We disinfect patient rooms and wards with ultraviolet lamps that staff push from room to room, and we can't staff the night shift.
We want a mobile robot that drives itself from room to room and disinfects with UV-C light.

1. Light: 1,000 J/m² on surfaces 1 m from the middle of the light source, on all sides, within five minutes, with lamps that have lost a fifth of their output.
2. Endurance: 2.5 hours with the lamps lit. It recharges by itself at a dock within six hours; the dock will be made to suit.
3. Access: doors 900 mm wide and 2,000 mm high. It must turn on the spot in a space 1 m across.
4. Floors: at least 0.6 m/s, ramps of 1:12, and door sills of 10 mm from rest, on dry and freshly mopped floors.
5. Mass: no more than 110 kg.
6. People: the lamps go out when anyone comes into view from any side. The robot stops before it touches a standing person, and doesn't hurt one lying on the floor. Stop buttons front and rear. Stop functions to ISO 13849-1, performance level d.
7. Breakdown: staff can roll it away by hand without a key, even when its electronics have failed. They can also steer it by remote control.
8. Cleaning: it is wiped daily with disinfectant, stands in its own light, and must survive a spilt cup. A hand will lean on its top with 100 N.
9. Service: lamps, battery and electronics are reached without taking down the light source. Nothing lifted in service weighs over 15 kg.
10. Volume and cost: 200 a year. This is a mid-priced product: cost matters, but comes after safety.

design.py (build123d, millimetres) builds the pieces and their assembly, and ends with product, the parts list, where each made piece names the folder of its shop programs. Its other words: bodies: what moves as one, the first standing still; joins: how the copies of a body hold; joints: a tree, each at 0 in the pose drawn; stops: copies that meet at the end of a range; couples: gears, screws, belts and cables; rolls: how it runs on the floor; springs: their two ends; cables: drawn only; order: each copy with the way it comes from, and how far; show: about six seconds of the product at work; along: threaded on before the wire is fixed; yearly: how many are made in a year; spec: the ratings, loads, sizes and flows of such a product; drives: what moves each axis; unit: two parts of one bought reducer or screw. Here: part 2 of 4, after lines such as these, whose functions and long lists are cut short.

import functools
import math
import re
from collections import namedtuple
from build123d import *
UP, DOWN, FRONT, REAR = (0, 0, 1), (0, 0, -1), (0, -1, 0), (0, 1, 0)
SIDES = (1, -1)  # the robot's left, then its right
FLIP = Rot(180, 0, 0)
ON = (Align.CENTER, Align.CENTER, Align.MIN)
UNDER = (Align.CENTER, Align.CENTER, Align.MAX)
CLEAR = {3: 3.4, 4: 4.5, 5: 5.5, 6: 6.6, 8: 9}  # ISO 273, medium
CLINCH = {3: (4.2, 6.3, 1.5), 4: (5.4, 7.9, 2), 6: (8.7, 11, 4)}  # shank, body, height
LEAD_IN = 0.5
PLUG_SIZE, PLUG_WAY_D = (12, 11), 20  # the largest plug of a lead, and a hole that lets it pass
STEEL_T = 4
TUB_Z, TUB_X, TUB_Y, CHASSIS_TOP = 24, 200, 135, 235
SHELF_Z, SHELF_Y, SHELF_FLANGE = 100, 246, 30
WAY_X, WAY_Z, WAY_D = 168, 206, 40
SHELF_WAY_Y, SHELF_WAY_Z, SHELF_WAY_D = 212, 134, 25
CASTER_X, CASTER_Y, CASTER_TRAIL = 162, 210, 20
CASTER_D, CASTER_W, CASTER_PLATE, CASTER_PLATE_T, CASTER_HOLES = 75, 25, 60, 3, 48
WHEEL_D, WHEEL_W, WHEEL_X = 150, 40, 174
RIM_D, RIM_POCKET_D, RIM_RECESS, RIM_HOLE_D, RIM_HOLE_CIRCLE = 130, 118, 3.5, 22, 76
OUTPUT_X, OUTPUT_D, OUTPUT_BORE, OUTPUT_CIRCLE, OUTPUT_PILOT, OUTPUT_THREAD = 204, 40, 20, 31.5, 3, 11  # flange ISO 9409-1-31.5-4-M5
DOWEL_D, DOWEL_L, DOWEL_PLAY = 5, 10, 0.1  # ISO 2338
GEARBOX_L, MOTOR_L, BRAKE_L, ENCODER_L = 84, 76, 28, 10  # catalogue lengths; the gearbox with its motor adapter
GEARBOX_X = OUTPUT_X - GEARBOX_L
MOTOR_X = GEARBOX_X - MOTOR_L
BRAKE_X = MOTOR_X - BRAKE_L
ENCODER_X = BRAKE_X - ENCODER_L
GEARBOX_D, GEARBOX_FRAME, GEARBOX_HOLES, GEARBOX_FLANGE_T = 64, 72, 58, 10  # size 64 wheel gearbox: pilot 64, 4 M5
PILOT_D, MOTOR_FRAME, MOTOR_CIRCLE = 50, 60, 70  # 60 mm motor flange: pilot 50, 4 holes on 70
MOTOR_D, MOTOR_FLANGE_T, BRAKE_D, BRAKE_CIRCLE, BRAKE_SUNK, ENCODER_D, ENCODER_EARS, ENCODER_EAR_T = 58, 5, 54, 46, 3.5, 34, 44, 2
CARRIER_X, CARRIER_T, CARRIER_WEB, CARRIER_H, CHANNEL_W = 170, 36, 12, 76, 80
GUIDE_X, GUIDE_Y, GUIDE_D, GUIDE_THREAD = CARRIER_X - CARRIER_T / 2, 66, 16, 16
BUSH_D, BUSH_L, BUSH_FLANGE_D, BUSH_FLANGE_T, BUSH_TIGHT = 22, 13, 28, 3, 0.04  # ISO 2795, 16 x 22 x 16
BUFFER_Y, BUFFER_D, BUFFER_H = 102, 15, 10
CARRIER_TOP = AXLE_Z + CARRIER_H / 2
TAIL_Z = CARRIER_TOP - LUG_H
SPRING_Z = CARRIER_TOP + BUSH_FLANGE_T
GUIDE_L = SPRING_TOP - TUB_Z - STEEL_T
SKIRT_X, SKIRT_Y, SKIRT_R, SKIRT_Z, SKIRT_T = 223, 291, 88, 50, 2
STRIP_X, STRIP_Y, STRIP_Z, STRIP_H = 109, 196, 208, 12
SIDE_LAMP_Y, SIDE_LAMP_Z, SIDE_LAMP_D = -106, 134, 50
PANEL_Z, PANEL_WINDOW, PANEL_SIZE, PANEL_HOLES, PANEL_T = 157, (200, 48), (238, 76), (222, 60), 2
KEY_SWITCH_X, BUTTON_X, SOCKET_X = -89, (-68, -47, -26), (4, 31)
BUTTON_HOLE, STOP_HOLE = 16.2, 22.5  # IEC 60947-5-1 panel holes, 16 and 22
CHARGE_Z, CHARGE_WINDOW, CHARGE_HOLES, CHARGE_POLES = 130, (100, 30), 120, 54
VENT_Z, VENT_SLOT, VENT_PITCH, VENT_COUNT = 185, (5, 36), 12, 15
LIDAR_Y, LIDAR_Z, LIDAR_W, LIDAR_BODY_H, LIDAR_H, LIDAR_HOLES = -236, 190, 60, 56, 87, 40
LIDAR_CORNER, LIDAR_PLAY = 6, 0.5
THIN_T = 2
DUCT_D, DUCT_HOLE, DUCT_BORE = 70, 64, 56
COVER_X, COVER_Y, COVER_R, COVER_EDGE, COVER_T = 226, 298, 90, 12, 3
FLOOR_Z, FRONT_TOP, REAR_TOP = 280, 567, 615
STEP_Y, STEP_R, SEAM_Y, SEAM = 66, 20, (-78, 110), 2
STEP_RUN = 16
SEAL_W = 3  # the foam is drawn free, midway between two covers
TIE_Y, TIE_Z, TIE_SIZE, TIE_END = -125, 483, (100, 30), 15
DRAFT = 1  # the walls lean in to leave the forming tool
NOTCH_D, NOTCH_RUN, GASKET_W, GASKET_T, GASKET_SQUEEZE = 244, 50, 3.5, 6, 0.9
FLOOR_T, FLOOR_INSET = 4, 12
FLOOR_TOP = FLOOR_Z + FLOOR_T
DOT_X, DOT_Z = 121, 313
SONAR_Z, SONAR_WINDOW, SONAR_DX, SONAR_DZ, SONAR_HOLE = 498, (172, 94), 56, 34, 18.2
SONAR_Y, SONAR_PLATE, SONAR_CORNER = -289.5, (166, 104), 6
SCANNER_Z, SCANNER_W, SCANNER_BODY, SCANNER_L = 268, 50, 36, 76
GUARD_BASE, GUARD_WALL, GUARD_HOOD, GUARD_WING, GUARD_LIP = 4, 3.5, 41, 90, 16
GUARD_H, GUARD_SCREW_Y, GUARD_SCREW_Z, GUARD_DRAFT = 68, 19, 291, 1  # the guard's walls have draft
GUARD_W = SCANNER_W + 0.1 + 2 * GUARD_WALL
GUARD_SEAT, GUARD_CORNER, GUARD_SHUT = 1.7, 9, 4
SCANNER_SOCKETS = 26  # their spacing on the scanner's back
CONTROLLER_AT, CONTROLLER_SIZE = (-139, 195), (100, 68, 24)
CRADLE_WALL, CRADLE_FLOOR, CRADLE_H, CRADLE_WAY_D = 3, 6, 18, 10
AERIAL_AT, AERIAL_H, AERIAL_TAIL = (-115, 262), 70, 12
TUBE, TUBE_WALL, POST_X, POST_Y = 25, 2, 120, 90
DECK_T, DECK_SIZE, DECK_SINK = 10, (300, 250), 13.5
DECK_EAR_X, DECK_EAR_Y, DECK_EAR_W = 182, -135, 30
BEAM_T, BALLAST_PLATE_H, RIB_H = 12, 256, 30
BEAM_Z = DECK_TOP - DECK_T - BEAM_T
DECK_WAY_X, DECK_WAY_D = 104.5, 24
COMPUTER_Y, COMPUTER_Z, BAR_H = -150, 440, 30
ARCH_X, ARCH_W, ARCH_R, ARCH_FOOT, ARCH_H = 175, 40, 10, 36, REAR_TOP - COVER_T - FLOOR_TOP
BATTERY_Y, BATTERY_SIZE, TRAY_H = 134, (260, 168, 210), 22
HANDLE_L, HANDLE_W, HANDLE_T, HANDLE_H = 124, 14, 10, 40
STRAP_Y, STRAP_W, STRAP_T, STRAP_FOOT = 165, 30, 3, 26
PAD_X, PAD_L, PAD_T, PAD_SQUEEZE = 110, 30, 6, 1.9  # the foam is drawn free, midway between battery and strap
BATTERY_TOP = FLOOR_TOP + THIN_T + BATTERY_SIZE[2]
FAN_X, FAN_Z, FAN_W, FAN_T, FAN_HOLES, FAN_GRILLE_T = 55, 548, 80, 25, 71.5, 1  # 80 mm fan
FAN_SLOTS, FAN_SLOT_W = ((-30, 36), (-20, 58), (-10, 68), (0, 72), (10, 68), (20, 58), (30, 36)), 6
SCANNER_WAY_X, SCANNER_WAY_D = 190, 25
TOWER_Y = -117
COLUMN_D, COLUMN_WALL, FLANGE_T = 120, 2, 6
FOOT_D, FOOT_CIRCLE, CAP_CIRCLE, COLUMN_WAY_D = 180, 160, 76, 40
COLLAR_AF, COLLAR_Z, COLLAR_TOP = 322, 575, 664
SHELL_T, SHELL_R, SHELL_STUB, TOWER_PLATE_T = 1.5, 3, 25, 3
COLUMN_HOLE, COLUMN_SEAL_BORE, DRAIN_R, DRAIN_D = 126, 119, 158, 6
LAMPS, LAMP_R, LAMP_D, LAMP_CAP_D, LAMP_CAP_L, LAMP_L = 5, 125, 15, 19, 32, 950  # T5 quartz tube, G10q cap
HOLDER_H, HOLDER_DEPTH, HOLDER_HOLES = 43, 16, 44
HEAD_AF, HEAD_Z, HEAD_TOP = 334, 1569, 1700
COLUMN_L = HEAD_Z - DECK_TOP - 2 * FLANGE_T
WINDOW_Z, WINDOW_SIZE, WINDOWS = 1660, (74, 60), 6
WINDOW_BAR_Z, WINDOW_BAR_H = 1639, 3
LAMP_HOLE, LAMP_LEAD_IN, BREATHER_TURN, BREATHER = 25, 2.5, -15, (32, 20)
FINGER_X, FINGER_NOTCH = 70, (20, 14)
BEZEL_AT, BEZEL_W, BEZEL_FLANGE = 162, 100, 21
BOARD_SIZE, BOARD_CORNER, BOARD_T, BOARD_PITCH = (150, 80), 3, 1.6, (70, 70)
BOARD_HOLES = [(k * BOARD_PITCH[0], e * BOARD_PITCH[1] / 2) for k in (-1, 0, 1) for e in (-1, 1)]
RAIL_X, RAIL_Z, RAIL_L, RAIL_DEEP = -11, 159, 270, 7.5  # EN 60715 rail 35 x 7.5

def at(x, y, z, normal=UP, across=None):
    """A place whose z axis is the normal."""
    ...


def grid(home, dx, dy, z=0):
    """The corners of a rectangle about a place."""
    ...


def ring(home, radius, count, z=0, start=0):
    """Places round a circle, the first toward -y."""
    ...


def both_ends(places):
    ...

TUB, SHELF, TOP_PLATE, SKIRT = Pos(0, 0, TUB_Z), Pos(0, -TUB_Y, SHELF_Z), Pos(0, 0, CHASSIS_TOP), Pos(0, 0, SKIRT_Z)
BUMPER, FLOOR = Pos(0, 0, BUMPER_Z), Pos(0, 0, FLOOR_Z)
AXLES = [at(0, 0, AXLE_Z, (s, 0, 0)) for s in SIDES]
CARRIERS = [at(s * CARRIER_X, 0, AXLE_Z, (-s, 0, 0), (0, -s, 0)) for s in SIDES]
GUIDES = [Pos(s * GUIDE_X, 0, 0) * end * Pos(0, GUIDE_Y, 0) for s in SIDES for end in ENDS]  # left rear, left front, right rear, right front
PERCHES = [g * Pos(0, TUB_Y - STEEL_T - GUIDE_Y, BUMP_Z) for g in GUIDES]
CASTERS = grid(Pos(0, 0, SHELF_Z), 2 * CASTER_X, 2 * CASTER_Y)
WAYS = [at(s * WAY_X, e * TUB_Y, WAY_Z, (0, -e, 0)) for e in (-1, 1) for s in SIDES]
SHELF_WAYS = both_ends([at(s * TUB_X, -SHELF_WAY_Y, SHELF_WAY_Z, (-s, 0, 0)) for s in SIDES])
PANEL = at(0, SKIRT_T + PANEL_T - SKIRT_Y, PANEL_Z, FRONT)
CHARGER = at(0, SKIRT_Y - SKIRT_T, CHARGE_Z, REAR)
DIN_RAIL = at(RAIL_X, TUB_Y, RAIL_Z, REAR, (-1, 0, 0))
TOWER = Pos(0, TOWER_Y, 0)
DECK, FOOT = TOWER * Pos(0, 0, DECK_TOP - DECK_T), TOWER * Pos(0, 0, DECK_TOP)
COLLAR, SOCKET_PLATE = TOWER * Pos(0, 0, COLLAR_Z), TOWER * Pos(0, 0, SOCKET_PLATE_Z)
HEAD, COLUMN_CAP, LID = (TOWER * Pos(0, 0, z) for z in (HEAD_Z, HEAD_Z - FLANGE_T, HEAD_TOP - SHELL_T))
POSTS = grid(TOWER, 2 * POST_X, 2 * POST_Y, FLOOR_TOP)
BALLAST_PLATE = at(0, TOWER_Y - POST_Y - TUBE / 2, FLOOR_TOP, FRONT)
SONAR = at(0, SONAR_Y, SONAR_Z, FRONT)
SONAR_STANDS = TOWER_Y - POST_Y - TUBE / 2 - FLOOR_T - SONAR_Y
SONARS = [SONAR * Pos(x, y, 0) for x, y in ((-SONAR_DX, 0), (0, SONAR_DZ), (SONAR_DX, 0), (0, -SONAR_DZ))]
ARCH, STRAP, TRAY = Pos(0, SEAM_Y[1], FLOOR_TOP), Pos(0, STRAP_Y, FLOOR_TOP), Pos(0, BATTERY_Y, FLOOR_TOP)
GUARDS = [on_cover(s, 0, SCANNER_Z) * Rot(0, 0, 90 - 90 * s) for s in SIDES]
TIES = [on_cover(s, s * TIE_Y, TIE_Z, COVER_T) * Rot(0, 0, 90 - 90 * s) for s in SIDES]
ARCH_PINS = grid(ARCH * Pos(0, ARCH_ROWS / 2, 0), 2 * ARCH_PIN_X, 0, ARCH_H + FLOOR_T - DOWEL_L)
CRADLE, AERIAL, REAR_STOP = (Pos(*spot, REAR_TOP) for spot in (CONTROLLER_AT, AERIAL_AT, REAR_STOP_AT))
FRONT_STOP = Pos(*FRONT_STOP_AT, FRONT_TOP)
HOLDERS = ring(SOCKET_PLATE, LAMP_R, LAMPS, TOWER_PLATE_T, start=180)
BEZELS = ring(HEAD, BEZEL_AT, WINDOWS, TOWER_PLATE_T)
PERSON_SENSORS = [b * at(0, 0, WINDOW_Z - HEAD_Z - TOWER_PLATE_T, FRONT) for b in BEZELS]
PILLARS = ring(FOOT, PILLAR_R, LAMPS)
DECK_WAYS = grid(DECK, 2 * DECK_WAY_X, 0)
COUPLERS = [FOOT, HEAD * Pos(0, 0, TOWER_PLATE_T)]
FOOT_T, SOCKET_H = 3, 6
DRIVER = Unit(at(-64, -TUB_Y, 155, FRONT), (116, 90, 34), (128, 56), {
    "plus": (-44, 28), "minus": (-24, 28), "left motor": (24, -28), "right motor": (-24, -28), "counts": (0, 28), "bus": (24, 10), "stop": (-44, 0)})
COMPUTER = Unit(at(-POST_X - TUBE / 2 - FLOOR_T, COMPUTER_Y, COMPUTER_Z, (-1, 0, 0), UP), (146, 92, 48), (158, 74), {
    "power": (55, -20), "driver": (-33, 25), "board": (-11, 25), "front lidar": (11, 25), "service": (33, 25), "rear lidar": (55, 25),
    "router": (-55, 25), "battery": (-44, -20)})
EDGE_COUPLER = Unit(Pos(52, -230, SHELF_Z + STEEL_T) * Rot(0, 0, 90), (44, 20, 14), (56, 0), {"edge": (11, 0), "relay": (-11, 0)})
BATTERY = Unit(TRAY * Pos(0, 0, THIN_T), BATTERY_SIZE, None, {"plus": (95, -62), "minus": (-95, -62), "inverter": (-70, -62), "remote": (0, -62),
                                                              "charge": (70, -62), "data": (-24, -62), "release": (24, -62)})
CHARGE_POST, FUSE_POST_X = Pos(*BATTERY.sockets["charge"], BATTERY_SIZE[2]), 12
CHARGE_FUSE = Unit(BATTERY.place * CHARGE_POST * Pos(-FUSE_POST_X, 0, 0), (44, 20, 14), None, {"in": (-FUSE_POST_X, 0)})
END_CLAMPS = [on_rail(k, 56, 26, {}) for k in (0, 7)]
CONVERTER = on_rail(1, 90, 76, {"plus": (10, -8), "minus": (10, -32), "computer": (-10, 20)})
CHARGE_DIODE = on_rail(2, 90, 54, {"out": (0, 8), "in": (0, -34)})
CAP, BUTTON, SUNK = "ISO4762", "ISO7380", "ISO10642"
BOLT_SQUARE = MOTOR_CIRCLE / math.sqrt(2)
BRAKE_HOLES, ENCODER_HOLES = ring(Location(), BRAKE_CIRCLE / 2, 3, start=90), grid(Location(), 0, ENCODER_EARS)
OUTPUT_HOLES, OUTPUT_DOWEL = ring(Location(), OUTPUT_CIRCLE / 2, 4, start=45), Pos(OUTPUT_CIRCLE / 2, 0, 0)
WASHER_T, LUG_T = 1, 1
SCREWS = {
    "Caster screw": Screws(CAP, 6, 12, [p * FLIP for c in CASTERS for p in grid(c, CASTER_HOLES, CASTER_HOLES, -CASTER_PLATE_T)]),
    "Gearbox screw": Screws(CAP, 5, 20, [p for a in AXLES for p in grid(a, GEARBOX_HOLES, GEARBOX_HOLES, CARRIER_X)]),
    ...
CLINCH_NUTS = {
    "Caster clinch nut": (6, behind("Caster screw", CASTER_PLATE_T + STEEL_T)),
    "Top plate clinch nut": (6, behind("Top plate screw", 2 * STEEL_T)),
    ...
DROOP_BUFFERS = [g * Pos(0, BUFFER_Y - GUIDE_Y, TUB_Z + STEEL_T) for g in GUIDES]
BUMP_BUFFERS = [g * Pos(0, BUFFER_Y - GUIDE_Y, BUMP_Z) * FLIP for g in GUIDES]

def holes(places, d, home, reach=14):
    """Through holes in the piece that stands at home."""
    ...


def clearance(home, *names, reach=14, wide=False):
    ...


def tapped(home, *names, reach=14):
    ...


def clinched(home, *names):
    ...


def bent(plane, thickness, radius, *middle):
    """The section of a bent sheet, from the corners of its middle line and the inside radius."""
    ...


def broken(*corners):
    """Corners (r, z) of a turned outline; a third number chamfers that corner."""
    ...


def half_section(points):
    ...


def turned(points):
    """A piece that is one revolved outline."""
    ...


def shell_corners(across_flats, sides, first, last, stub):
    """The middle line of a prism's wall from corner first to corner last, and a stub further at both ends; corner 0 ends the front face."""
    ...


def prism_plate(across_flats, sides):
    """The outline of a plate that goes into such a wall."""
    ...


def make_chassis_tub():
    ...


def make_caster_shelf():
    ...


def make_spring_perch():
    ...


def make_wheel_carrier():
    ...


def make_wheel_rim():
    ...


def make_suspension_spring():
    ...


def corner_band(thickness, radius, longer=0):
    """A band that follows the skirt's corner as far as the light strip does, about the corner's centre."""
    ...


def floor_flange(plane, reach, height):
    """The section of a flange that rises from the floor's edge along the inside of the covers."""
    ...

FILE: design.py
def make_module_floor():
    with BuildPart() as floor:
        with BuildSketch():
            RectangleRounded(2 * (COVER_X - FLOOR_INSET), 2 * (COVER_Y - FLOOR_INSET), COVER_R - FLOOR_INSET)
            Circle(DUCT_HOLE / 2, mode=Mode.SUBTRACT)
            with GridLocations(2 * SCANNER_WAY_X, 0, 2, 1):
                Circle(SCANNER_WAY_D / 2, mode=Mode.SUBTRACT)
            with Locations((0, -260)), GridLocations(VENT_PITCH, 0, VENT_COUNT, 1):  # air inlet
                SlotOverall(VENT_SLOT[1], VENT_SLOT[0], rotation=90, mode=Mode.SUBTRACT)
        extrude(amount=FLOOR_T)
        for s in SIDES:
            extrude(floor_flange(Plane((0, 33, 0), x_dir=(s, 0, 0), z_dir=(0, -s, 0)), COVER_X, 24), 62, both=True)
            for e in (-1, 1):
                extrude(floor_flange(Plane((s * DOT_X, 0, 0), x_dir=(0, e, 0), z_dir=(e, 0, 0)), COVER_Y, DOT_Z - FLOOR_Z + 12), 12, both=True)
        holes(POSTS, 7, FLOOR)  # the posts breathe here while they are welded
        clearance(FLOOR, "Upper spacer screw", wide=True)
        tapped(FLOOR, "Floor unit screw", "Earth screw", "Strap screw", "Arch foot screw", "Front cover screw", "Rear cover screw", "Cover side screw", "Guard screw", reach=10)
    return floor.part


POST_L, BEAM_L = BEAM_Z - FLOOR_TOP, 2 * POST_X + TUBE + 16
BEAMS = grid(TOWER, 0, 2 * POST_Y, BEAM_Z)
RIBS = [at(s * POST_X - FLOOR_T / 2, TOWER_Y, FLOOR_TOP, (1, 0, 0)) for s in (-1, 1)]
BARS = [at(-POST_X - TUBE / 2, TOWER_Y, COMPUTER_Z + e * COMPUTER.holes[0] / 2, (-1, 0, 0)) for e in (-1, 1)]


def make_frame_post():
    with BuildPart() as post:
        with BuildSketch():
            RectangleRounded(TUBE, TUBE, 2 * TUBE_WALL)
            RectangleRounded(TUBE - 2 * TUBE_WALL, TUBE - 2 * TUBE_WALL, TUBE_WALL, mode=Mode.SUBTRACT)
        extrude(amount=POST_L)
    return post.part


def make_frame_beam():
    with BuildPart() as beam:
        Box(BEAM_L, TUBE, BEAM_T, align=ON)
        tapped(BEAMS[0], "Deck screw", reach=40)
    return beam.part


def make_frame_rib():
    """It stands on the floor between two posts, and brings the tower's load to the spacers."""
    with BuildPart() as rib:
        with BuildSketch():
            Rectangle(2 * POST_Y - TUBE - 0.4, RIB_H, align=(Align.CENTER, Align.MIN))
        extrude(amount=FLOOR_T)
    return rib.part


def make_computer_bar():
    """Two of them span the right posts, and carry the computer just behind the front cover."""
    with BuildPart() as bar:
        with BuildSketch():
            RectangleRounded(2 * POST_Y + 8, BAR_H, 2)
        extrude(amount=FLOOR_T)
        tapped(BARS[0], "Computer screw")
    return bar.part


def make_ballast_plate():
    with BuildPart() as plate:
        with BuildSketch():
            Rectangle(2 * POST_X + 8, BALLAST_PLATE_H, align=(Align.CENTER, Align.MIN))
            with Locations((0, SONAR_Z - FLOOR_TOP - 8)):
                RectangleRounded(130, 64, 12, mode=Mode.SUBTRACT)
        extrude(amount=FLOOR_T)
        tapped(BALLAST_PLATE, "Ballast screw", "Sonar plate screw")
    return plate.part


def make_cover_arch():
    x, low, top = ARCH_X - FLOOR_T / 2, FLOOR_T / 2, ARCH_H - FLOOR_T / 2
    with BuildPart() as arch:
        extrude(bent(Plane.XZ, FLOOR_T, ARCH_R, (-ARCH_X - ARCH_FOOT, low), (-x, low), (-x, top), (x, top), (x, low), (ARCH_X + ARCH_FOOT, low)), ARCH_W / 2, both=True)
        tapped(ARCH, "Cover arch screw")
        holes(ARCH_PINS, DOWEL_D, ARCH)
        clearance(ARCH, "Arch foot screw", wide=True)
    return arch.part


def make_battery_tray():
    y = BATTERY_SIZE[1] / 2 + 0.5 + THIN_T / 2
    with BuildPart() as tray:
        extrude(bent(Plane.YZ, THIN_T, THIN_T, (-y, TRAY_H), (-y, THIN_T / 2), (y, THIN_T / 2), (y, TRAY_H)), BATTERY_SIZE[0] / 2 - 10, both=True)
    return tray.part


def make_battery_strap():
    x, low = BATTERY_SIZE[0] / 2 + 1 + STRAP_T / 2, STRAP_T / 2
    high = BATTERY_TOP - FLOOR_TOP + PAD_T - PAD_SQUEEZE + STRAP_T / 2
    with BuildPart() as strap:
        extrude(bent(Plane.XZ, STRAP_T, STRAP_T, (-x - STRAP_FOOT, low), (-x, low), (-x, high), (x, high), (x, low), (x + STRAP_FOOT, low)), STRAP_W / 2, both=True)
        clearance(STRAP, "Strap screw", wide=True)
    return strap.part


def make_battery_pad():
    with BuildPart() as pad:
        with BuildSketch():
            RectangleRounded(PAD_L, STRAP_W - 4, 3)
        extrude(amount=PAD_T)
    return pad.part


def make_tower_deck():
    with BuildPart() as deck:
        with BuildSketch():
            RectangleRounded(*DECK_SIZE, 25)
            with Locations((0, DECK_EAR_Y - TOWER_Y)):
                SlotCenterToCenter(2 * DECK_EAR_X, DECK_EAR_W)
        extrude(amount=DECK_T)
        holes(DECK_WAYS, DECK_WAY_D, DECK)
        holes(COUPLERS[:1], BUTTON_HOLE, DECK)
        with Locations(*[DECK.inverse() * place for place in SCREWS["Deck screw"].places]):
            CounterSinkHole(CLEAR[6] / 2, DECK_SINK / 2, counter_sink_angle=90)
        tapped(DECK, "Column foot screw", "Cover deck screw", reach=20)
        holes(PILLARS, 4, DECK)
    return deck.part


def make_deck_gasket():
    """A dam round the tower's opening; the covers' edges press into it."""
    r, seam = NOTCH_D / 2 + GASKET_SQUEEZE, SEAM_Y[0] - TOWER_Y + SEAM / 2
    with BuildPart() as gasket:
        with BuildSketch():
            Circle(r)
            Rectangle(2 * r, seam, align=(Align.CENTER, Align.MIN))
            Circle(r - GASKET_W, mode=Mode.SUBTRACT)
        extrude(amount=GASKET_T)
    return gasket.part


def make_sonar_plate():
    x, front, back = (SONAR_PLATE[0] - THIN_T) / 2, -THIN_T / 2, THIN_T / 2 - SONAR_STANDS
    with BuildPart() as plate:
        extrude(bent(Plane.XZ, THIN_T, THIN_T, (-x - 24, back), (-x, back), (-x, front), (x, front), (x, back), (x + 24, back)), SONAR_PLATE[1] / 2, both=True)
        holes(SONARS, SONAR_HOLE, SONAR)
        clearance(SONAR, "Sonar plate screw")
    return plate.part


# Covers of the power module: one formed shell, parted in three

@functools.cache
def module_body(inset=0, below=0):
    """The module's outer shape, or what lies so far inside it; it may run on below the covers' rim."""
    low, high, far = FRONT_TOP - FLOOR_Z - inset, REAR_TOP - FLOOR_Z - inset, COVER_Y + 20
    slant = math.atan2(REAR_TOP - FRONT_TOP, STEP_RUN)
    foot = STEP_Y - STEP_RUN / 2 + inset * math.tan(slant / 2)
    flare = below * math.tan(math.radians(DRAFT)) - inset
    with BuildPart() as body:
        with BuildSketch(Plane.XY.offset(-below)):
            RectangleRounded(2 * (COVER_X + flare), 2 * (COVER_Y + flare), COVER_R + flare)
        extrude(amount=high + below + 10, taper=DRAFT)
        with BuildSketch(Plane.YZ) as side:
            Polygon((-far, -below), (far, -below), (far, high), (foot + STEP_RUN, high), (foot, low), (-far, low), align=None)
            fillet([v for v in side.vertices() if abs(v.X - foot) < 0.01], STEP_R + inset)
            fillet([v for v in side.vertices() if abs(v.X - foot - STEP_RUN) < 0.01], STEP_R - inset)
        extrude(amount=far, both=True, mode=Mode.INTERSECT)
        fillet([e for e in body.edges() if e.bounding_box().min.Z > low - 1 and (abs(e.center().X) > 100 or abs(e.center().Y) > 200)], COVER_EDGE - inset)
    return body.part


def cover_part(y0, y1):
    with BuildPart() as cover:
        add(module_body())
        add(module_body(COVER_T, 10), mode=Mode.SUBTRACT)
        with Locations((0, y0, 0)):
            Box(3 * COVER_X, y1 - y0, REAR_TOP, align=(Align.CENTER, Align.MIN, Align.MIN), mode=Mode.INTERSECT)
    return cover.part


def make_front_cover():
    with BuildPart() as cover:
        add(cover_part(-COVER_Y - 1, SEAM_Y[0] - SEAM / 2))
        with BuildSketch(Plane.XY.offset(FRONT_TOP - FLOOR_Z)):  # open to the seam, so that the cover draws off past the tower
            with Locations((0, TOWER_Y + NOTCH_RUN / 2)):
                SlotCenterToCenter(NOTCH_RUN, NOTCH_D, rotation=90)
        extrude(amount=-2 * COVER_T, mode=Mode.SUBTRACT)
        with BuildSketch(Plane.XZ.offset(COVER_Y)):
            with Locations((0, SONAR_Z - FLOOR_Z)):
                RectangleRounded(*SONAR_WINDOW, SONAR_CORNER)
        extrude(amount=-20, mode=Mode.SUBTRACT)
        clearance(FLOOR, "Front cover screw", "Cover deck screw", "Cover tie screw", wide=True)
        holes([FRONT_STOP], STOP_HOLE, FLOOR)
    return cover.part


def make_middle_cover():
    with BuildPart() as cover:
        add(cover_part(SEAM_Y[0] + SEAM / 2, SEAM_Y[1] - SEAM / 2))
        holes([FOOT], NOTCH_D, FLOOR)
        clearance(FLOOR, "Cover deck screw", "Cover arch screw", "Cover side screw", "Guard screw", wide=True)
    return cover.part


def make_rear_cover():
    with BuildPart() as cover:
        add(cover_part(SEAM_Y[1] + SEAM / 2, COVER_Y + 1))
        with BuildSketch(Plane.XZ.offset(-COVER_Y)):  # air outlets
            for s in SIDES:
                for x, length in FAN_SLOTS:
                    with Locations((s * FAN_X + x, FAN_Z - FLOOR_Z)):
                        SlotOverall(length, FAN_SLOT_W, rotation=90)
        extrude(amount=20, mode=Mode.SUBTRACT)
        clearance(FLOOR, "Rear cover screw", "Cover arch screw", wide=True)
        clearance(FLOOR, "Fan screw", "Cradle screw")
        holes([REAR_STOP], STOP_HOLE, FLOOR)
        holes([AERIAL, *ARCH_PINS], CLEAR[6], FLOOR)
        holes([CRADLE], CRADLE_WAY_D, FLOOR)
    return cover.part


def make_seam_seal(y, start=-COVER_X):
    """Foam tape on the edge of the middle cover, from x = start to its left rim."""
    with BuildPart() as seal:
        with Locations((0, -y, 0)):
            add(cover_part(y - SEAL_W / 2, y + SEAL_W / 2))
        with Locations((start, 0, 0)):
            Box(3 * COVER_X, 2 * SEAL_W, REAR_TOP, align=(Align.MIN, Align.CENTER, Align.MIN), mode=Mode.INTERSECT)
    return seal.part


def make_cover_tie():
    with BuildPart() as tie:
        with BuildSketch():
            with Locations((TIE_SIZE[0] / 2 - TIE_END, 0)):
                RectangleRounded(*TIE_SIZE, 6)
        extrude(amount=-THIN_T)
        clinched(TIES[0], "Tie clinch nut")
    return tie.part


def guard_cup(inset=0, floor=0):
    """The guard's outside up to its wing's tip, or the room inside it; both open toward the tip."""
    with BuildPart() as cup:
        with BuildSketch(Plane.XY.offset(floor)):
            RectangleRounded(GUARD_W - 2 * inset, GUARD_H - 2 * inset, GUARD_CORNER - inset)
        extrude(amount=GUARD_WING + 1 - floor, taper=-GUARD_DRAFT)
        fillet(cup.edges().group_by(Axis.Z)[0], 1 if inset else 3)
    return cup.part


def guard_sky(reach=GUARD_H):
    """What lies beyond the guard's stepped rim."""
    step = GUARD_W / 2 - GUARD_LIP
    tip = step + (GUARD_WING - GUARD_HOOD) * math.tan(math.radians(GUARD_SHUT))
    with BuildPart() as sky:
        with BuildSketch(Plane.XZ):
            Polygon((-reach, GUARD_HOOD), (step, GUARD_HOOD), (tip, GUARD_WING), (reach, GUARD_WING), (reach, GUARD_WING + 30), (-reach, GUARD_WING + 30), align=None)
        extrude(amount=reach, both=True)
    return sky.part


def scanner_guard(drilled):
    """A hood round the scanner's case, and a wing behind its head; x runs to the rear."""
    with BuildPart() as guard:
        add(guard_cup())
        add([guard_cup(GUARD_WALL, GUARD_BASE), guard_sky()], mode=Mode.SUBTRACT)
        with Locations((0, 0, GUARD_BASE)), GridLocations(2 * GUARD_SCREW_Y, 2 * (GUARD_SCREW_Z - SCANNER_Z), 2, 2):
            CounterBoreHole(CLEAR[4] / 2, 4.25, GUARD_BASE - GUARD_SEAT, GUARD_BASE)
        if drilled:
            holes(grid(Location(), SCANNER_SOCKETS, 0), PLUG_WAY_D, Location())
            clearance(GUARDS[0], "Scanner screw", reach=6)
    return guard.part


def make_scanner_guard():
    return scanner_guard(drilled=True)


def make_controller_cradle():
    width, depth = (size + 1 for size in CONTROLLER_SIZE[:2])
    with BuildPart() as cradle:
        with BuildSketch():
            RectangleRounded(width + 2 * CRADLE_WALL, depth + 2 * CRADLE_WALL, 10 + CRADLE_WALL)
        extrude(amount=CRADLE_H)
        with BuildSketch(Plane.XY.offset(CRADLE_FLOOR)):
            RectangleRounded(width, depth, 10)
        extrude(amount=CRADLE_H, mode=Mode.SUBTRACT)
        with Locations(*[CRADLE.inverse() * place * Pos(0, 0, CRADLE_FLOOR - 3) for place in SCREWS["Cradle screw"].places]):
            CounterBoreHole(CLEAR[4] / 2, 4.5, CRADLE_FLOOR - 3, CRADLE_FLOOR)
        Hole(CRADLE_WAY_D / 2)  # for the charging lead
    return cradle.part


# Tower

def make_reflector_column():
    with BuildPart() as column:
        Cylinder(COLUMN_D / 2, COLUMN_L, align=ON)
        Hole(COLUMN_D / 2 - COLUMN_WALL)
    return column.part


def make_column_foot():
    with BuildPart() as foot:
        Cylinder(FOOT_D / 2, FLANGE_T, align=ON)
        Hole(COLUMN_WAY_D / 2)
        clearance(FOOT, "Column foot screw")
        tapped(FOOT, "Earth screw")
    return foot.part


def make_column_cap():
    with BuildPart() as cap:
        Cylinder(COLUMN_D / 2, FLANGE_T, align=ON)
        Hole(COLUMN_WAY_D / 2)
        tapped(COLUMN_CAP, "Head screw")
    return cap.part


def collar_wall(first, last, stub):
    with BuildPart() as wall:
        extrude(bent(Plane.XY, SHELL_T, SHELL_R, *shell_corners(COLLAR_AF, 8, first, last, stub)), COLLAR_TOP - COLLAR_Z, dir=UP)
    return wall.part


def make_collar_half():
    """Both halves are alike, and meet in the middle of the side faces."""
    return collar_wall(-2, 1, (COLLAR_AF - SHELL_T) / 2 * math.tan(math.pi / 8))


def make_socket_plate():
    with BuildPart() as plate:
        extrude(prism_plate(COLLAR_AF, 8), TOWER_PLATE_T)
        Hole(COLUMN_HOLE / 2)
        holes(ring(Location(), DRAIN_R, 8, start=180 / 8), DRAIN_D, Location())  # the collar drains outside the deck's gasket
        holes(HOLDERS, PLUG_WAY_D, SOCKET_PLATE)
        clearance(SOCKET_PLATE, "Socket plate screw")
        tapped(SOCKET_PLATE, "Lamp holder screw")
        clinched(SOCKET_PLATE, "Earth clinch nut")
    return plate.part


def head_wall(first, last, stub):
    with BuildPart() as wall:
        extrude(bent(Plane.XY, SHELL_T, SHELL_R, *shell_corners(HEAD_AF, WINDOWS, first, last, stub)), HEAD_TOP - HEAD_Z, dir=UP)
        with BuildSketch(*[Plane(HEAD.inverse() * place) for place in PERSON_SENSORS]):
            RectangleRounded(*WINDOW_SIZE, 2)
            with Locations((0, WINDOW_BAR_Z - WINDOW_Z)):
                Rectangle(2 * WINDOW_SIZE[0], WINDOW_BAR_H, mode=Mode.SUBTRACT)
        extrude(amount=10, mode=Mode.SUBTRACT)
    return wall.part


def make_head_front():
    return head_wall(-2, 1, SHELL_STUB)


def make_head_rear():
    with BuildPart() as wall:
        add(head_wall(2, 3, -SHELL_STUB))
        with BuildSketch(Plane.XZ.offset(-HEAD_AF / 2)):  # a finger lifts the lid here
            with Locations((FINGER_X, HEAD_TOP - HEAD_Z)):
                RectangleRounded(FINGER_NOTCH[0], 2 * FINGER_NOTCH[1], 5)
        extrude(amount=SHELL_T, mode=Mode.SUBTRACT)
    return wall.part


def make_head_plate():
    with BuildPart() as plate:
        extrude(prism_plate(HEAD_AF, WINDOWS), TOWER_PLATE_T)
        Hole(BUTTON_HOLE / 2)
        holes(ring(HEAD, LAMP_R, LAMPS, start=180), LAMP_HOLE, HEAD)
        with BuildSketch():
            with Locations(*ring(Location(), LAMP_R, LAMPS, start=180 + BREATHER_TURN)):
                SlotOverall(*BREATHER)
        extrude(amount=TOWER_PLATE_T, mode=Mode.SUBTRACT)
        clearance(HEAD, "Head screw", "Bezel screw")
    return plate.part


def make_sensor_bezel():
    half, top = SHELL_T / 2, HEAD_TOP - SHELL_T - HEAD_Z - TOWER_PLATE_T
    with BuildPart() as bezel:
        extrude(bent(Plane.YZ, SHELL_T, SHELL_T, (BEZEL_FLANGE, half), (half, half), (half, top - half), (BEZEL_FLANGE, top - half)), BEZEL_W / 2, both=True)
        holes(PERSON_SENSORS[:1], STOP_HOLE, BEZELS[0])
        clinched(BEZELS[0], "Bezel clinch nut", "Lid clinch nut")
    return bezel.part


def make_head_lid():
    with BuildPart() as lid:
        extrude(prism_plate(HEAD_AF - 0.6, WINDOWS), SHELL_T)
        clearance(LID, "Lid screw", wide=True)
    return lid.part


def make_interface_board():
    with BuildPart() as board:
        with BuildSketch():
            RectangleRounded(*BOARD_SIZE, BOARD_CORNER)
            with Locations(*BOARD_HOLES):
                Circle(3.2 / 2, mode=Mode.SUBTRACT)
        extrude(amount=BOARD_T)
    return board.part


# Standard parts

@functools.cache
def make_screw(standard, d, length):
    head_d, head_h, key = {CAP: {3: (5.5, 3, 2.5), 4: (7, 4, 3), 5: (8.5, 5, 4), 6: (10, 6, 5), 8: (13, 8, 6)}, SUNK: {6: (13.4, 0, 4)},
                           BUTTON: {3: (5.7, 1.65, 2), 4: (7.6, 2.2, 2.5), 5: (9.5, 2.75, 3), 6: (10.5, 3.3, 4), 8: (14, 4.4, 5)}}[standard][d]
    with BuildPart() as screw:
        Cylinder(d / 2, length, align=UNDER)
        if standard == CAP:
            Cylinder(head_d / 2, head_h, align=ON)
        elif standard == BUTTON:
            Cone(head_d / 2, 0.7 * key, head_h, align=ON)
        else:
            Cone(d / 2, head_d / 2, (head_d - d) / 2, align=UNDER)
        with BuildSketch(Plane.XY.offset(head_h)):
            RegularPolygon(key / 2, 6, major_radius=False)
        extrude(amount=-0.35 * d, mode=Mode.SUBTRACT)
    return screw.part


def make_clinch_nut(d):
    shank, body, height = CLINCH[d]
    return turned([(d / 2, -0.9), (shank / 2, -0.9), (shank / 2, 0), (body / 2, 0), (body / 2, height), (d / 2, height)])


def make_lock_nut(d, across_flats, height):
    with BuildPart() as nut:
        with BuildSketch():
            RegularPolygon(across_flats / 2, 6, major_radius=False)
        extrude(amount=0.75 * height)
        Cylinder(0.45 * across_flats, height, align=ON)
        Hole(d / 2)
    return nut.part


def make_ring(bore, d, height):
    """A washer, a clinch standoff, or the ring nut of a panel part."""
    return turned([(bore / 2, 0), (d / 2, 0), (d / 2, height), (bore / 2, height)])


def make_pillar(d, across_flats, height):
    with BuildPart() as pillar:
        with BuildSketch():
            RegularPolygon(across_flats / 2, 6, major_radius=False)
        extrude(amount=height)
        Cylinder(d / 2, 2 * d, align=UNDER)
        with Locations((0, 0, height)):
            Hole(d / 2, 2.25 * d)
    return pillar.part


def make_grommet(hole, wall, bore, *cone):
    r, lip = hole / 2, hole / 2 + min(2, hole / 10)
    return turned(broken((bore / 2, -2, *cone), (lip, -2), (lip, 0), (r, 0), (r, wall), (lip, wall), (lip, wall + 2), (bore / 2, wall + 2, *cone)))


def make_dowel():
    return turned(broken((0, 0), (DOWEL_D / 2, 0, 0.4), (DOWEL_D / 2, DOWEL_L, 0.4), (0, DOWEL_L)))


def make_guide_rod():
    with BuildPart() as rod:
        Cylinder(GUIDE_D / 2 - 0.01, GUIDE_L, align=ON)
        chamfer(rod.edges().filter_by(GeomType.CIRCLE), LEAD_IN)
        holes([Location(), Pos(0, 0, GUIDE_L)], 8, Location(), GUIDE_THREAD)
    return rod.part


def make_guide_bush():
    r, seat = GUIDE_D / 2 + 0.025, (BUSH_D + BUSH_TIGHT) / 2
    return turned(broken((r, -BUSH_L), (seat, -BUSH_L, LEAD_IN), (seat, 0), (BUSH_FLANGE_D / 2, 0), (BUSH_FLANGE_D / 2, BUSH_FLANGE_T), (r, BUSH_FLANGE_T, LEAD_IN)))


def make_rubber_buffer():
    return turned([(0, -6), (2, -6), (2, 0), (BUFFER_D / 2, 0), (BUFFER_D / 2, BUFFER_H), (0, BUFFER_H)])


# Bought units of the running gear

GEARBOX_SEAT, GEARBOX_NOSE = CARRIER_X - CARRIER_WEB - GEARBOX_X, GEARBOX_L - 2 * OUTPUT_PILOT
ROTOR_R, ROTOR_FLAT, ROTOR_NOSE = 4, 3.5, 25
DISC_Z, DISC_T, CODE_Z = BRAKE_L - 8, 3, 3


def square_flange(z, hole, frame=MOTOR_FRAME, spacing=BOLT_SQUARE):
    with BuildSketch(Plane.XY.offset(z)) as flange:
        RectangleRounded(frame, frame, 4)
        with GridLocations(spacing, spacing, 2, 2):
            Circle(hole / 2, mode=Mode.SUBTRACT)
    return flange.sketch


def rotor_seat():
    """The bore of a hub on the motor's shaft: 0.03 of play for retaining compound; the flat carries the torque."""
    with BuildSketch() as seat:
        Circle(ROTOR_R + 0.015)
        with Locations((ROTOR_FLAT + 0.015, 0)):
            Rectangle(ROTOR_R, 2 * ROTOR_R, align=(Align.MIN, Align.CENTER), mode=Mode.SUBTRACT)
    return seat.sketch


def lead_out(r, z):
    """A keyed socket on the motor's side that faces the front."""
    with Locations((2 - r, 0, z)):
        Box(SOCKET_H + 2, 12, 8, align=(Align.MAX, Align.CENTER, Align.CENTER))


def make_gearbox_housing():
    """Its nose lies inside the wheel, and holds the output bearings."""
    with BuildPart() as housing:
        Cylinder(MOTOR_FRAME / 2, GEARBOX_SEAT, align=ON)
        extrude(square_flange(0, 4), 10)
        extrude(square_flange(GEARBOX_SEAT, 5, GEARBOX_FRAME, GEARBOX_HOLES), -GEARBOX_FLANGE_T)
        revolve(half_section(broken((0, GEARBOX_SEAT), (GEARBOX_D / 2 - 0.02, GEARBOX_SEAT), (GEARBOX_D / 2 - 0.02, GEARBOX_NOSE, 1), (0, GEARBOX_NOSE))), Axis.Z)
        revolve(half_section([(0, 0), (PILOT_D / 2, 0), (PILOT_D / 2, 2.5), (8.05, 2.5), (8.05, 26), (25, 26), (25, GEARBOX_NOSE - 8), (OUTPUT_D / 2 + 0.04, GEARBOX_NOSE - 8),
                              (OUTPUT_D / 2 + 0.04, GEARBOX_NOSE), (0, GEARBOX_NOSE)]), Axis.Z, mode=Mode.SUBTRACT)
    return housing.part


def make_gearbox_input():
    """The hub for the motor's shaft, with the first sun pinion."""
    with BuildPart() as sun:
        revolve(half_section([(0, 2.7), (8, 2.7), (8, 30), (5.5, 30), (5.5, 40), (0, 40)]), Axis.Z)
        extrude(rotor_seat(), ROTOR_NOSE + 0.5, mode=Mode.SUBTRACT)
    return sun.part


def make_gearbox_output():
    r = OUTPUT_D / 2 - 0.01
    with BuildPart() as output:
        revolve(half_section(broken((0, 40.2), (5.7, 40.2), (5.7, 30.2), (8.2, 30.2), (8.2, 26.2), (24.5, 26.2), (24.5, GEARBOX_NOSE - 8.2), (r, GEARBOX_NOSE - 8.2),
                                    (r, GEARBOX_L, LEAD_IN), (OUTPUT_BORE / 2, GEARBOX_L), (OUTPUT_BORE / 2, GEARBOX_L - 4), (0, GEARBOX_L - 4))), Axis.Z)
        holes(OUTPUT_HOLES, 5, Pos(0, 0, -GEARBOX_L), OUTPUT_THREAD)
        holes([OUTPUT_DOWEL], DOWEL_D, Pos(0, 0, -GEARBOX_L), DOWEL_L / 2)
    return output.part


def make_motor_stator():
    bore = ROTOR_R + 0.05
    with BuildPart() as stator:
        Cylinder(MOTOR_D / 2, MOTOR_L, align=ON)
        extrude(square_flange(MOTOR_L, CLEAR[4]), -MOTOR_FLANGE_T)
        Cylinder(PILOT_D / 2 - 0.02, MOTOR_L + 2, align=ON)
        lead_out(MOTOR_D / 2, MOTOR_L / 2)
        revolve(half_section([(0, 0), (bore, 0), (bore, 7), (16.5, 7), (16.5, MOTOR_L - 7), (bore, MOTOR_L - 7), (bore, MOTOR_L + 2), (0, MOTOR_L + 2)]), Axis.Z, mode=Mode.SUBTRACT)
        holes(BRAKE_HOLES, 3, Location(), 7)
    return stator.part


def make_motor_rotor():
    tail, tip = ENCODER_X + CODE_Z - MOTOR_X, MOTOR_L + ROTOR_NOSE
    with BuildPart() as rotor:
        revolve(half_section(broken((0, tail), (ROTOR_R, tail, 0.3), (ROTOR_R, 7.2), (16, 7.2), (16, MOTOR_L - 7.2), (ROTOR_R, MOTOR_L - 7.2), (ROTOR_R, tip, 0.3), (0, tip))), Axis.Z)
        with Locations((ROTOR_FLAT, 0, -2 - BRAKE_L), (ROTOR_FLAT, 0, MOTOR_L + 2.5 + BRAKE_L)):
            Box(ROTOR_R, 2 * ROTOR_R, 2 * BRAKE_L, align=(Align.MIN, Align.CENTER, Align.CENTER), mode=Mode.SUBTRACT)
    return rotor.part


def make_motor_brake():
    low, high = DISC_Z - 0.2, DISC_Z + DISC_T + 0.2
    with BuildPart() as brake:
        revolve(half_section([(4.5, 0), (BRAKE_D / 2, 0), (BRAKE_D / 2, BRAKE_L), (4.5, BRAKE_L), (4.5, high), (19, high), (19, low), (4.5, low)]), Axis.Z)
        lead_out(BRAKE_D / 2, BRAKE_L / 2)
        with Locations(*[place * FLIP for place in BRAKE_HOLES]):
            CounterBoreHole(CLEAR[3] / 2, 3.1, BRAKE_SUNK, BRAKE_L)
        holes(ENCODER_HOLES, 3, Location(), 7)
    return brake.part


def make_rotor_disc(d):
    """The brake's friction disc, or the encoder's code disc."""
    with BuildPart() as disc:
        Cylinder(d / 2, DISC_T, align=ON)
        extrude(rotor_seat(), DISC_T, mode=Mode.SUBTRACT)
    return disc.part


def make_motor_encoder():
    low, high = CODE_Z - 0.3, CODE_Z + DISC_T + 0.3
    with BuildPart() as encoder:
        Cylinder(ENCODER_D / 2, ENCODER_L, align=ON)
        with BuildSketch(Plane.XY.offset(ENCODER_L)):
            SlotCenterToCenter(ENCODER_EARS, 9, rotation=90)
        extrude(amount=-ENCODER_EAR_T)
        lead_out(ENCODER_D / 2, ENCODER_L / 2)
        revolve(half_section([(0, low), (13.5, low), (13.5, high), (4.5, high), (4.5, ENCODER_L), (0, ENCODER_L)]), Axis.Z, mode=Mode.SUBTRACT)
        holes(ENCODER_HOLES, CLEAR[3], Location())
    return encoder.part


def make_tyre():
    with BuildPart() as tyre:
        Cylinder(WHEEL_D / 2, WHEEL_W, align=ON)
        fillet(tyre.edges().filter_by(GeomType.CIRCLE), 4)
        Hole(RIM_D / 2 + 0.02)
    return tyre.part


CASTER_AXLE = (0, CASTER_TRAIL, CASTER_D / 2 - SHELF_Z)


def make_caster_plate():
    with BuildPart() as plate:
        with BuildSketch():
            RectangleRounded(CASTER_PLATE, CASTER_PLATE, 6)
            with GridLocations(CASTER_HOLES, CASTER_HOLES, 2, 2):
                Circle(CLEAR[6] / 2, mode=Mode.SUBTRACT)
        extrude(amount=-CASTER_PLATE_T)
        revolve(half_section([(0, 0), (24, 0), (24, -9), (6, -9), (6, -18.1), (14, -18.1), (14, -21), (0, -21)]), Axis.Z)
    return plate.part


def make_caster_fork():
    with BuildPart() as fork:
        with BuildSketch(Plane.YZ):
            with Locations(CASTER_AXLE[1:]):
                Circle(10)
            Polygon((-17, -12), (-17, -20), (CASTER_TRAIL - 8, CASTER_AXLE[2] - 6), (CASTER_TRAIL + 10, CASTER_AXLE[2]), (24, -12), align=None)
        extrude(amount=CASTER_W / 2 + 4, both=True)
        with Locations((0, 0, -18)):
            Box(CASTER_W + 3, CASTER_D, CASTER_D, align=UNDER, mode=Mode.SUBTRACT)
        with Locations((0, 0, -9)):
            Cylinder(24, 9, align=UNDER)
        with Locations(CASTER_AXLE):
            Cylinder(5, CASTER_W + 12, rotation=(0, 90, 0))
        holes([Location()], 12.1, Location(), 19)
    return fork.part


def make_caster_wheel():
    with BuildPart() as wheel:
        Cylinder(CASTER_D / 2, CASTER_W)
        fillet(wheel.edges().filter_by(GeomType.CIRCLE), 6)
        Cylinder(11, CASTER_W + 2.6)
        Hole(5.03)
    return wheel.part

# Bought electric parts

def make_unit(unit, clip=False):
    """The case of an electric unit, with its feet or its rail clip, and its keyed sockets."""
    width, length, height = unit.size
    with BuildPart() as case:
        with BuildSketch():
            RectangleRounded(width, length, 3)
        extrude(amount=height)
        fillet(case.edges().group_by(Axis.Z)[-1 if unit.holes or clip else 0], 2.5)
        if unit.holes:
            with BuildSketch():
                RectangleRounded(unit.holes[0] + 10, length, 3)
                with Locations(*grid(Location(), *unit.holes)):
                    Circle(CLEAR[4] / 2, mode=Mode.SUBTRACT)
            extrude(amount=FOOT_T)
        if clip:
            with BuildSketch(Plane.YZ):
                Polygon((17.55, 0), (17.55, -1.05), (16.9, -1.05), (18, -4), (19, -4), (19, 0), align=None)
                mirror(about=Plane.YZ)
            extrude(amount=width / 2 - 3, both=True)
        for x, y in unit.sockets.values():
            with Locations((x, y, height)):
                Box(*PLUG_SIZE, SOCKET_H, align=ON)
    return case.part


def make_battery():
    x, low, high = (HANDLE_L - HANDLE_T) / 2, BATTERY_SIZE[2], BATTERY_SIZE[2] + HANDLE_H - HANDLE_T / 2
    with BuildPart() as battery:
        add(make_unit(BATTERY))
        for middle in (-BATTERY_SIZE[0] / 4, BATTERY_SIZE[0] / 4):
            extrude(bent(Plane.XZ, HANDLE_T, 6, (middle - x, low), (middle - x, high), (middle + x, high), (middle + x, low)), HANDLE_W / 2, both=True)
        holes([CHARGE_POST], 4, Location(), SOCKET_H)
    return battery.part


def make_charge_fuse():
    """Its case sits over the battery's charge post, which keeps it from turning."""
    with BuildPart() as fuse:
        add(make_unit(CHARGE_FUSE))
        with Locations((FUSE_POST_X, 0, 0)):
            Box(*[size + 0.4 for size in PLUG_SIZE], SOCKET_H, align=ON, mode=Mode.SUBTRACT)
        clearance(CHARGE_FUSE.place, "Charge fuse screw")
    return fuse.part


def make_din_rail():
    with BuildPart() as rail:
        extrude(bent(Plane.YZ, 1, 0.8, (-17.5, 7), (-13, 7), (-13, 0.5), (13, 0.5), (13, 7), (17.5, 7)), RAIL_L / 2, both=True)
        clearance(DIN_RAIL, "Rail screw")
    return rail.part


Barrel = namedtuple("Barrel", "head_d head_h d length")
PUSH_BUTTON, STOP_BODY, SIDE_LAMP = Barrel(18, 3, 16, 30), Barrel(28, 10, 22, 42), Barrel(SIDE_LAMP_D, 5, 22, 18)
SONAR_SENSOR, PERSON_SENSOR, COUPLER = Barrel(24, 3, 18, 36), Barrel(25, 6, 22, 16), Barrel(20, 12, 16, 24)


def make_barrel(part, edge=1):
    """A part that is screwed into a panel: its head stands on z = 0."""
    with BuildPart() as barrel:
        Cylinder(part.head_d / 2, part.head_h, align=ON)
        fillet(barrel.edges().group_by(Axis.Z)[-1], edge)
        Cylinder(part.d / 2, part.length, align=UNDER)
    return barrel.part


def make_stop_head():
    with BuildPart() as head:
        Cylinder(9, 4, align=ON)
        with Locations((0, 0, 4)):
            Cylinder(17, 11, align=ON)
        fillet(head.edges().group_by(Axis.Z)[-1], 6)
    return head.part


def make_switch_key():
    with BuildPart() as key:
        with BuildSketch(Plane.YZ):
            RectangleRounded(14, 16, 4, align=(Align.CENTER, Align.MIN))
        extrude(amount=1.5, both=True)
        with Locations((0, -5, 12)):
            Box(3, 14, 3, align=(Align.CENTER, Align.MAX, Align.CENTER))
        with BuildSketch(Plane.XY.offset(10)):
            with Locations((0, -30)):
                SlotOverall(26, 9, rotation=90)
        extrude(amount=4)
    return key.part


def make_light_strip():
    with BuildPart() as strip:
        extrude(corner_band(6, SKIRT_R - SKIRT_T - 6, 3), STRIP_H / 2 + 3, both=True)
        extrude(corner_band(SKIRT_T + 0.5, SKIRT_R - SKIRT_T, -1.5), STRIP_H / 2 - 0.3, both=True)
    return strip.part


def make_charging_block():
    with BuildPart() as block:
        with BuildSketch():
            RectangleRounded(CHARGE_HOLES + 14, CHARGE_WINDOW[1] + 12, 4)
            with GridLocations(CHARGE_HOLES, 0, 2, 1):
                Circle(2, mode=Mode.SUBTRACT)
        extrude(amount=-10)
        with BuildSketch():
            RectangleRounded(CHARGE_WINDOW[0] - 1, CHARGE_WINDOW[1] - 1, 3)
        extrude(amount=4)
        holes(grid(Location(), CHARGE_POLES, 0), 7.98, Location())
    return block.part


CONTACT_STUD = 22


def make_charging_contact():
    with BuildPart() as contact:
        with BuildSketch():
            RectangleRounded(36, 20, 3)
        extrude(amount=3)
        Cylinder(4, CONTACT_STUD, align=UNDER)
    return contact.part


def make_lidar():
    with BuildPart() as lidar:
        with BuildSketch():
            RectangleRounded(LIDAR_W, LIDAR_W, LIDAR_CORNER)
        extrude(amount=LIDAR_BODY_H)
        Cylinder(LIDAR_W / 2 - 1, LIDAR_H, align=ON)
        chamfer(lidar.edges().group_by(Axis.Z)[-1], 2)
        holes(grid(Location(), LIDAR_HOLES, LIDAR_HOLES), 3, Location(), 7)
        with Locations(*grid(Pos(0, LIDAR_W / 2, 16), 26, 0)):
            Box(PLUG_SIZE[0], 2 * SOCKET_H, PLUG_SIZE[1])
    return lidar.part


def make_side_scanner():
    with BuildPart() as scanner:
        with BuildSketch():
            RectangleRounded(SCANNER_W, SCANNER_W, 4)
        extrude(amount=SCANNER_BODY)
        fillet(scanner.edges().group_by(Axis.Z)[0], 1.5)
        with Locations((0, 0, SCANNER_BODY)):
            Cone(24, 18, SCANNER_L - SCANNER_BODY, align=ON)
        fillet(scanner.edges().group_by(Axis.Z)[-1], 2)
        holes([at(e * SCANNER_W / 2, 0, SCANNER_BODY / 2, (e, 0, 0)) for e in (-1, 1)], 4, Location(), 10)
        with GridLocations(SCANNER_SOCKETS, 0, 2, 1):
            Box(*PLUG_SIZE, SOCKET_H, align=UNDER)
    return scanner.part


def make_fan():
    with BuildPart() as fan:
        with BuildSketch():
            RectangleRounded(FAN_W, FAN_W, 4)
            Circle(FAN_W / 2 - 2, mode=Mode.SUBTRACT)
            with GridLocations(FAN_HOLES, FAN_HOLES, 2, 2):
                Circle(CLEAR[4] / 2, mode=Mode.SUBTRACT)
            Circle(16)
        extrude(amount=-FAN_T)
        with Locations((0, 0, -12)), PolarLocations(27, 7):
            Box(23.6, 17, 1.2, rotation=(40, 0, 0))
    return fan.part


def make_fan_grille():
    with BuildPart() as grille:
        with BuildSketch():
            RectangleRounded(FAN_W, FAN_W, 4)
            for radius in range(FAN_W // 2 - 2, 12, -7):
                Circle(radius, mode=Mode.SUBTRACT)
                Circle(radius - 5.5)
            for angle in (45, -45):
                Rectangle(FAN_W, 2, rotation=angle)
            with GridLocations(FAN_HOLES, FAN_HOLES, 2, 2):
                Circle(CLEAR[4] / 2, mode=Mode.SUBTRACT)
        extrude(amount=FAN_GRILLE_T)
    return grille.part


def make_hand_controller():
    width, depth, height = CONTROLLER_SIZE
    with BuildPart() as controller:
        with BuildSketch():
            RectangleRounded(width, depth, 10)
        extrude(amount=height)
        fillet(controller.edges().group_by(Axis.Z)[-1], 4)
        with Locations(*grid(Pos(0, -4, height), 46, 0)):  # sticks
            Cone(16, 12, 3, align=ON)
            Cylinder(3, 13, align=ON)
        with Locations(*grid(Pos(0, 22, height), 80, 0)):  # switches
            Cylinder(5, 10, align=ON)
    return controller.part


def make_aerial():
    return turned(broken((0, -AERIAL_TAIL), (3, -AERIAL_TAIL), (3, 0), (6, 0), (6, 16, 1), (4, 18), (4, AERIAL_H, 1.5), (0, AERIAL_H)))


def make_earth_lug():
    with BuildPart() as lug:
        with BuildSketch():
            Circle(4.5)
            Rectangle(16, 5, align=(Align.MIN, Align.CENTER))
            Circle(4.3 / 2, mode=Mode.SUBTRACT)
        extrude(amount=LUG_T)
        with Locations((12, 0, 0)):
            Box(8, 5, 6, align=ON)
    return lug.part


LAMP_PINS = grid(Location(), 7.9, 6.35)


def make_lamp_tube():
    with BuildPart() as tube:
        Cylinder(LAMP_D / 2, LAMP_L - 2 * LAMP_CAP_L, align=ON)
        Hole(LAMP_D / 2 - 1)
    return tube.part


def make_lamp_base():
    with BuildPart() as base:
        Cylinder(LAMP_CAP_D / 2, LAMP_CAP_L, align=ON)
        chamfer(base.edges().filter_by(GeomType.CIRCLE), 1)
        with Locations(*LAMP_PINS):
            Cylinder(2.35 / 2, 7, align=UNDER)
    return base.part


def make_lamp_tip():
    return turned(broken((0, 0), (LAMP_CAP_D / 2, 0, 1), (LAMP_CAP_D / 2, LAMP_CAP_L, 1), (0, LAMP_CAP_L)))


def make_lamp_holder():
    with BuildPart() as holder:
        with BuildSketch():
            RectangleRounded(HOLDER_HOLES + 10, 26, 5)
            with GridLocations(HOLDER_HOLES, 0, 2, 1):
                Circle(CLEAR[3] / 2, mode=Mode.SUBTRACT)
        extrude(amount=4)
        with BuildSketch():
            RectangleRounded(34, 26, 5)
        extrude(amount=HOLDER_H)
        with Locations((0, 0, HOLDER_H)):
            Hole(LAMP_CAP_D / 2 + 0.15, HOLDER_DEPTH)
            with Locations(*LAMP_PINS):
                Hole(2.32 / 2, HOLDER_DEPTH + 8)
    return holder.part


# Places of the small bought parts

PANEL_FACE = PANEL * Pos(0, 0, PANEL_T)
KEY_SWITCH = PANEL_FACE * Pos(KEY_SWITCH_X, 0, 0)
BUTTONS = [PANEL_FACE * Pos(x, 0, 0) for x in BUTTON_X]
BUZZER, SERVICE_SOCKET = (PANEL_FACE * Pos(x, 0, 0) for x in SOCKET_X)
PANEL_PARTS = [KEY_SWITCH, *BUTTONS, BUZZER, SERVICE_SOCKET]
CHARGE_CONTACTS = grid(CHARGER, CHARGE_POLES, 0, 4)
LAMP_SEATS = [h * Pos(0, 0, HOLDER_H - HOLDER_DEPTH) for h in HOLDERS]
SEALS = [Pos(0, y, FLOOR_Z) for y in SEAM_Y]


def under(places, depth):
    return [place * Pos(0, 0, -depth) * FLIP for place in places]


def on_axles(*reaches):
    return [axle * Pos(0, 0, x) for axle in AXLES for x in reaches]


def each(places, piece):
    return [place * piece for place in places]


def screws(name):
    return each(SCREWS[name].places, make_screw(*SCREWS[name][:3]))


def clinch_nuts(name):
    return each(CLINCH_NUTS[name][1], make_clinch_nut(CLINCH_NUTS[name][0]))


if __name__ == "__main__":
    assembly = Compound(children=[
        TUB * make_chassis_tub(),  # Chassis tub-1
        *each(both_ends([SHELF]), make_caster_shelf()),  # Caster shelf
        *each(PERCHES, make_spring_perch()),  # Spring perch
        *each(WAYS, make_grommet(WAY_D, STEEL_T, WAY_D - 4)),  # Bulkhead grommet
        *each(SHELF_WAYS, make_grommet(SHELF_WAY_D, STEEL_T, SHELF_WAY_D - 4)),  # Shelf grommet
        *each(DROOP_BUFFERS + BUMP_BUFFERS, make_rubber_buffer()),  # Rubber buffer
        *each(CASTERS, make_caster_plate()),  # Caster plate
        *each(CASTERS, make_caster_fork()),  # Caster fork
        *each([c * at(*CASTER_AXLE, (1, 0, 0)) for c in CASTERS], make_caster_wheel()),  # Caster wheel
        *each(CARRIERS, make_wheel_carrier()),  # Wheel carrier
        *each([g * end for g in GUIDES for end in (Pos(0, 0, CARRIER_TOP), Pos(0, 0, TAIL_Z) * FLIP)], make_guide_bush()),  # Guide bush
        *each([g * Pos(0, 0, TUB_Z + STEEL_T) for g in GUIDES], make_guide_rod()),  # Guide rod
        *each(on_axles(WHEEL_X), make_wheel_rim()),  # Wheel rim
        *each(on_axles(WHEEL_X), make_tyre()),  # Tyre
        *each([a * OUTPUT_DOWEL for a in on_axles(OUTPUT_X - DOWEL_L / 2)], make_dowel()),  # Wheel dowel
        *each(on_axles(GEARBOX_X), make_gearbox_housing()),  # Gearbox housing
        *each(on_axles(GEARBOX_X), make_gearbox_input()),  # Gearbox input
        *each(on_axles(GEARBOX_X), make_gearbox_output()),  # Gearbox output
        *each(on_axles(MOTOR_X), make_motor_stator()),  # Motor stator
        *each(on_axles(MOTOR_X), make_motor_rotor()),  # Motor rotor
        *each(on_axles(BRAKE_X), make_motor_brake()),  # Motor brake
        *each(on_axles(BRAKE_X + DISC_Z), make_rotor_disc(37)),  # Brake disc
        *each(on_axles(ENCODER_X), make_motor_encoder()),  # Motor encoder
        *each(on_axles(ENCODER_X + CODE_Z), make_rotor_disc(26)),  # Code disc
        *each([g * Pos(0, 0, SPRING_Z) for g in GUIDES], make_suspension_spring()),  # Suspension spring
        DRIVER.place * make_unit(DRIVER),  # Motor driver-1
        EDGE_COUPLER.place * make_unit(EDGE_COUPLER),  # Edge coupler-1
        DIN_RAIL * make_din_rail(),  # DIN rail-1
        *each([clamp.place for clamp in END_CLAMPS], make_unit(END_CLAMPS[0], True)),  # Rail end clamp
        CONVERTER.place * make_unit(CONVERTER, True),  # Converter-1
        CHARGE_DIODE.place * make_unit(CHARGE_DIODE, True),  # Charging diode-1
